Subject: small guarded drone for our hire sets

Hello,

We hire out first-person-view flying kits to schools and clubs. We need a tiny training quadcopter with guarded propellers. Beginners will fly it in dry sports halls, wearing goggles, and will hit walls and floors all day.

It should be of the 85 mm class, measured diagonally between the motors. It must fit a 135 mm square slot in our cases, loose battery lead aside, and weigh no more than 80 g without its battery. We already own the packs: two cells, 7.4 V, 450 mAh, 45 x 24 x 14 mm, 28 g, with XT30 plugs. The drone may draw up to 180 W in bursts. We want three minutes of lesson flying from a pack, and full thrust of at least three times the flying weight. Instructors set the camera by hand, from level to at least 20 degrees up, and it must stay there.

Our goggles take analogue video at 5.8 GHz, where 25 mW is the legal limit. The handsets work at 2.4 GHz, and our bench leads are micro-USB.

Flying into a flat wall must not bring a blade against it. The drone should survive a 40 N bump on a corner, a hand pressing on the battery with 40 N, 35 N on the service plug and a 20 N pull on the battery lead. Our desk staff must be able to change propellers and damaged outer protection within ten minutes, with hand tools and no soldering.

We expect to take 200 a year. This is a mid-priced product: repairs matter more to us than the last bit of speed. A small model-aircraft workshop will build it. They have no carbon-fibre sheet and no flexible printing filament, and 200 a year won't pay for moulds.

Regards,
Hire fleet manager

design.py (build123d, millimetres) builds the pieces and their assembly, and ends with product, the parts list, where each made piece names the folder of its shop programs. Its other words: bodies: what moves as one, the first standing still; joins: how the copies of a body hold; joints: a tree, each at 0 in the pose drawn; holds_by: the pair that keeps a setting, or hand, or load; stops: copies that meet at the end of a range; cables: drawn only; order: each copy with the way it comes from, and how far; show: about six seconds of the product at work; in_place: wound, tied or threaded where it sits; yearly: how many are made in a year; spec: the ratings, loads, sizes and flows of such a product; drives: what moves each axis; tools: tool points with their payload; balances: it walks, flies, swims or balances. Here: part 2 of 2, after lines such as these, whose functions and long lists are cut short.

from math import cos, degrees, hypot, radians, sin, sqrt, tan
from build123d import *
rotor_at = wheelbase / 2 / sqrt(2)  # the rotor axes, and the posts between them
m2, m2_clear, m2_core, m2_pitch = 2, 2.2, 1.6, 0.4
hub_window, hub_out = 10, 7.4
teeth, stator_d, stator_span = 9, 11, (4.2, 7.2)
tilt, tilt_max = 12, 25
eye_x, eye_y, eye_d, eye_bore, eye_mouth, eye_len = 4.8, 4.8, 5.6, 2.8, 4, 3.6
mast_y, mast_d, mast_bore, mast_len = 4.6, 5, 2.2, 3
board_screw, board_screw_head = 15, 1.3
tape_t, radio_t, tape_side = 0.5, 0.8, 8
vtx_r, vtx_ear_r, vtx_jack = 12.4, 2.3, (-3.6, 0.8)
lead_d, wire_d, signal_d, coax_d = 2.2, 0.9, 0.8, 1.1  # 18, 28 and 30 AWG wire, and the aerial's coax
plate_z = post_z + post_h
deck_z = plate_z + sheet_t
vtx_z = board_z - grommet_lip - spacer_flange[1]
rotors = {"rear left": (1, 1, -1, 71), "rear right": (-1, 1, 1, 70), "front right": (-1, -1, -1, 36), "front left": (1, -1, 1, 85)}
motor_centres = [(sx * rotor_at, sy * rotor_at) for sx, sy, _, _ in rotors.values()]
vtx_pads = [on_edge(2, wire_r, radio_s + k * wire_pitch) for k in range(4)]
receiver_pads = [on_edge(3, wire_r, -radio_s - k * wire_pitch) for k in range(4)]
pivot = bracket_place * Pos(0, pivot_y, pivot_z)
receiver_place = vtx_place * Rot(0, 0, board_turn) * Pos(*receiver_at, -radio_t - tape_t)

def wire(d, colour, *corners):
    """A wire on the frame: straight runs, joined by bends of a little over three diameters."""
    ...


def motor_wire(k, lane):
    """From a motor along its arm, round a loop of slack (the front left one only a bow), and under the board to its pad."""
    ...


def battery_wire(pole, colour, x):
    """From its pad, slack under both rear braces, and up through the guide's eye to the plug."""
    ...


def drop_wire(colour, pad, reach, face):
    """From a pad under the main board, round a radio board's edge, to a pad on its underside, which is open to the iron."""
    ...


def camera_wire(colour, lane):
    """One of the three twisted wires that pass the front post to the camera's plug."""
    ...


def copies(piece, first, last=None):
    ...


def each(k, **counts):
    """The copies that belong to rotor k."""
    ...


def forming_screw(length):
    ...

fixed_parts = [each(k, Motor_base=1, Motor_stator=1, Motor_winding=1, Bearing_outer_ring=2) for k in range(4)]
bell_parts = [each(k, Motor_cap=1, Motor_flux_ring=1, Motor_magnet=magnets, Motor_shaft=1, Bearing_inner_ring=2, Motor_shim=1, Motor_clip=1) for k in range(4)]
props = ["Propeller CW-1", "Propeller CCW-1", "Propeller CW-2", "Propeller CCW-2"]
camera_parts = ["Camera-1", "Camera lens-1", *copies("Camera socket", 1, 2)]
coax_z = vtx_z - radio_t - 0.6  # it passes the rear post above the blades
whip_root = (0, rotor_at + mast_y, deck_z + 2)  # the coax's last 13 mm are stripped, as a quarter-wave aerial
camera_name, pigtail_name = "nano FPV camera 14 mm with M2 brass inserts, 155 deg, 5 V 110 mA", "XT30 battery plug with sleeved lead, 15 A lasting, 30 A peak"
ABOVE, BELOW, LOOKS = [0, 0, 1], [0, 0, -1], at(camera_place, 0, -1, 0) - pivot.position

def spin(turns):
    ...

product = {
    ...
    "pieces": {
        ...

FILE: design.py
        "Red sleeve": {"bought": pigtail_name, "material": "HDPE", "finish": "#c0391e plastic"},
        "Black sleeve": {"bought": pigtail_name, "material": "HDPE", "finish": "black plastic"},
        "Cable tie": {"bought": "nylon cable tie 1.8 wide", "material": "PA6", "finish": "black plastic"},
        "Motor screw": {"bought": "ISO4762 M2x5", "finish": "blackened steel"},
        "Frame screw": {"bought": "ISO4762 M2x6", "finish": "blackened steel"},
        "Guard screw": {"bought": "socket screw M2x6 with a nylon patch", "material": "alloy steel 42CrMo4", "finish": "blackened steel",  # no thread locker to cure at the hire desk
                        "threads": [{"male": True, "d": m2, "pitch": m2_pitch, "from": [0, 0, 0], "to": [0, 0, -6]}]},
        "Front screw": {"bought": "ISO4762 M2x8", "finish": "blackened steel"},
        "Rear screw": {"bought": "ISO4762 M2x10", "finish": "stainless steel"},
        "Board screw": {"bought": f"low-head socket screw M2x{board_screw}", "material": "stainless steel 304", "finish": "stainless steel",
                        "threads": [{"male": True, "d": m2, "pitch": m2_pitch, "from": [0, 0, 0], "to": [0, 0, -board_screw]}]},
        "Board nut": {"bought": "ISO10511 M2", "finish": "zinc steel"},
        "Propeller screw": {"bought": "socket screw M2x7 for T-mount propellers, with a nylon patch", "material": "alloy steel 42CrMo4", "finish": "blackened steel",  # thread locker would craze polycarbonate
                            "threads": [{"male": True, "d": m2, "pitch": m2_pitch, "from": [0, 0, 0], "to": [0, 0, -7]}]},
        "Pivot screw": {"bought": "ISO4762 M2x8", "finish": "blackened steel"},  # locked by a nylon patch
        "Pivot washer": {"bought": "light wave spring washer 5 x 2.2, 0.9 free, 25 N at 0.5", "material": "stainless spring steel 301", "finish": "stainless steel"},
        "Bumper screw": forming_screw(8),
        "Bracket screw": forming_screw(6),
    },
    "bodies": {
        "frame": ["X plate-1"],
        **{name: [*bell_parts[k], props[k], *each(k, Propeller_screw=2)] for k, name in enumerate(rotors)},
        "camera": [*camera_parts, "Camera cradle-1", "Camera plug-1", *copies("Pivot screw", 1, 2), *copies("Pivot washer", 1, 2)],
    },
    "joins": [
        *([name, "Main board-1", "solder"] for name in (*copies("Motor socket", 1, 4), "USB socket-1", "Capacitor-1")),
        *(["Foam tape-1", other, "glue"] for other in ("Video transmitter-1", "Receiver-1")),
        ["Warning label-1", "Guard-1", "glue"],
        *(["Capacitor bead-1", other, "glue"] for other in ("Capacitor-1", "Main board-1")),
        ["Camera plug-1", "Camera socket-2", "press"],  # a plug that friction holds and fingers pull
        # Thread locker:
        *([screw, f"Motor base-{k + 1}", "glue"] for k in range(4) for screw in each(k, Motor_screw=2)),
        *([screw, f"Post-{k}", "glue"] for k, screw in enumerate(("Frame screw-1", "Rear screw-1", "Frame screw-2", "Front screw-1"), 1)),
    ],
    "joints": [
        *({"name": f"{name} rotor", "type": "hinge", "on": "frame", "moves": name, "at": [x, y, plate_z - stator_span[0]], "axis": ABOVE} for name, (x, y) in zip(rotors, motor_centres)),
        {"name": "camera tilt", "type": "hinge", "on": "frame", "moves": "camera", "at": list(pivot.position), "axis": [-1, 0, 0], "range": [-tilt, tilt_max - tilt],
         "holds_by": ["Camera cradle-1", "Camera bracket-1"]},  # the pivot screws draw the springy legs onto the cradle, through wave washers
    ],
    "stops": [{"joint": "camera tilt", "at": end, "between": ["Camera cradle-1", "Camera bracket-1"]} for end in (-tilt, tilt_max - tilt)],
    # 1.12 mN m an ampere, less 0.4 A of idle current: 3.5 A lasting and 6 A at most. Hover takes about 1.2 mN m at 25,000 rpm; full throttle gives 0.9 N for 4.3 mN m
    # at 48,000 rpm, and 1.1 N on a full battery.
    # The propellers' wash cools the motors and the boards.
    "drives": [{"joint": f"{name} rotor", "by": each(k, Motor_stator=1, Motor_flux_ring=1), "rated": 0.0034, "peak": 0.0062, "speed": 288000, "brake": False} for k, name in enumerate(rotors)],
    # The battery is a 2S 450 mAh pack of 45 x 24 x 14. It lies crosswise through the band's two loops, clear of the USB socket, and stretches the band by a fifth.
    # A slim pack takes each loop twice round.
    "tools": [{"on": "X plate-1", "at": [0, 0, deck_z], "payload_kg": 0.028}],
    "balances": True,
    # VBAT, 7.4 V, 24 A at most: a 2S battery on the XT30 plug, by the red and black lead to J1, with C1 across it. Unplugging is the hard stop.
    #   There is no fuse yet. U1 reads the battery through R1 and R2, warns of a low one in the video,
    #   and limits the throttle so that the motors take 175 W at most.
    #   Each motor, 6 A at most: its own controller (U101 to U401) and three 12 A half bridges, by three black wires from its pads (M1 to M4). The motor sockets stay empty.
    #   High sides are P-channel, and an emitter follower turns each off in 0.3 us; low sides are rated at 2.5 V of gate drive. The dead time is set to 1 us.
    #   The controllers brake through the bridges, and read the rotor's angle from the back-EMF. The radio's arming switch, or a lost link, stops them.
    #   When one rotor is blocked, U1 stops all four until they are armed again.
    # +5V, 1 A, from converter U4, on the battery only: camera (110 mA, twisted lead from J3), video transmitter (200 mA, J4), receiver (50 mA, J5).
    # +4V5, from +5V by D3 or from the USB socket by D1: regulator U5 alone. D3 keeps USB power off +5V, VBAT and the bridges.
    # +3V3, 500 mA, from regulator U5: flight processor U1, inertial sensor U2, overlay chip U3 and the four motor controllers.
    "cables": [
        battery_wire("plus", "red", 4.2), battery_wire("minus", "black", -6.4),
        *(motor_wire(k, lane) for k in range(4) for lane in (-1, 0, 1)),
        *(camera_wire(colour, lane) for lane, colour in zip((-1, 0, 1), ("red", "black", "yellow"))),
        *(drop_wire(colour, pad, (8.8, 6.5), vtx_z - radio_t) for colour, pad in zip(("red", "black", "yellow", "green"), vtx_pads)),
        *(drop_wire(colour, pad, (0, 7.4), receiver_place.position.Z - radio_t) for colour, pad in zip(("red", "black", "white", "yellow"), receiver_pads)),
        wire(coax_d, "black", (vtx_jack[0], vtx_jack[1] + 1, coax_z), (vtx_jack[0], 24, coax_z), (-2.6, rotor_at + mast_y + 0.5, coax_z), (0, rotor_at + mast_y, plate_z - 3), whip_root),
        wire(coax_d, "tan", whip_root, (0, rotor_at + mast_y, deck_z + 5), (3.2, 39.4, deck_z + 8), (6.6, 41.2, deck_z + 8)),
    ],
    "order": [
        {"put": ["X plate-1"]},
        {"put": ["Battery band-1"], "in_place": "threaded"},
        *({"put": fixed_parts[k] + bell_parts[k], "from": BELOW, "travel": 20} for k in range(4)),
        {"put": copies("Motor screw", 1, 8), "from": ABOVE, "travel": 10},
        {"group": "board", "steps": [
            {"put": ["Main board-1"]},
            {"put": [*copies("Motor socket", 1, 4), "USB socket-1"], "from": ABOVE, "travel": 10},
            {"put": ["Capacitor-1"], "from": BELOW, "travel": 10},
            {"put": ["Capacitor bead-1"], "in_place": "poured"},
            {"put": [*copies("Grommet", 1, 4), *copies("Grommet sleeve", 1, 4)], "from": BELOW, "travel": 10}]},  # the leads for camera and radios are soldered on, their other ends free
        {"put": ["@board"], "from": BELOW, "travel": 25},
        {"put": copies("Board screw", 1, 4), "from": ABOVE, "travel": 18},  # the motor wires are soldered next
        {"group": "radios", "steps": [
            {"put": ["Video transmitter-1"]},
            {"put": ["Foam tape-1"], "from": BELOW, "travel": 10},
            {"put": ["Receiver-1"], "from": BELOW, "travel": 10}]},
        {"put": ["@radios"], "from": BELOW, "travel": 15},
        {"put": copies("Board nut", 1, 4), "from": BELOW, "travel": 10},  # then the radios' leads are folded round their edges and soldered from below
        {"put": ["Camera bracket-1", "Cable guide-1"], "from": ABOVE, "travel": 25},
        {"put": copies("Bracket screw", 1, 2), "from": BELOW, "travel": 10},
        {"put": copies("Post", 1, 4), "from": BELOW, "travel": 20},
        {"put": [*copies("Frame screw", 1, 2), "Front screw-1", "Rear screw-1"], "from": ABOVE, "travel": 12},
        {"put": ["Battery plug-1", "Red sleeve-1", "Black sleeve-1"], "from": ABOVE, "travel": 15},  # its lead goes down through the guide's eyes and is soldered to J1, open from both sides
        {"put": copies("Cable tie", 1, 2), "in_place": "tied"},
        {"group": "guard", "steps": [
            {"put": ["Guard-1"]},
            {"put": ["Warning label-1"], "from": BELOW, "travel": 10},
            {"put": copies("Bumper", 1, 4), "from": ABOVE, "travel": 10},
            {"put": copies("Bumper shoe", 1, 4), "from": BELOW, "travel": 10},
            {"put": copies("Bumper screw", 1, 12), "from": ABOVE, "travel": 12}]},
        {"put": ["@guard"], "from": BELOW, "travel": 20},
        {"put": [*copies("Guard screw", 1, 4), *copies("Bracket screw", 3, 4)], "from": BELOW, "travel": 10},
        {"group": "camera", "steps": [
            {"put": ["Camera cradle-1"]},
            {"put": camera_parts, "from": list(-LOOKS), "travel": 20}]},
        {"put": ["@camera"], "from": list(LOOKS), "travel": 30},
        *({"put": [f"{piece}-{k}"], "from": [side, 0, 0], "travel": 12} for k, side in ((1, 1), (2, -1)) for piece in ("Pivot washer", "Pivot screw")),
        {"put": ["Camera plug-1"], "path": [list(LOOKS * -3.2), [0, 0, -3], [8, 0, 0]]},
        {"put": props, "from": BELOW, "travel": 15},
        {"put": copies("Propeller screw", 1, 8), "from": BELOW, "travel": 10},
    ],
    "show": [
        {"move": {"camera tilt": -tilt}, "seconds": 0.6},
        {"move": {"camera tilt": tilt_max - tilt}, "seconds": 0.9},
        {"move": spin(2), "seconds": 1.5},
        {"move": spin(12), "seconds": 3, "steady": True},
    ],
    "spec": {"grams": 65, "volts": 7.4, "watts": 180, "size": [121.5, None, None],
             # Full thrust, a bump on a corner, a hand on the battery, the USB plug going in, and a pull on the battery lead
             "loads": [*({"on": prop, "newtons": 1.2, "way": ABOVE} for prop in props), {"on": "Bumper-4", "newtons": 40, "way": [-1, 1, 0]},
                       {"on": "X plate-1", "newtons": 40, "way": BELOW, "at": [0, hub_window / 2 + 1, deck_z]}, {"on": "USB socket-1", "newtons": 35, "way": BELOW},
                       {"on": "Cable guide-1", "newtons": 20, "way": ABOVE, "at": [0, rotor_at + eye_y, deck_z]}]},
}
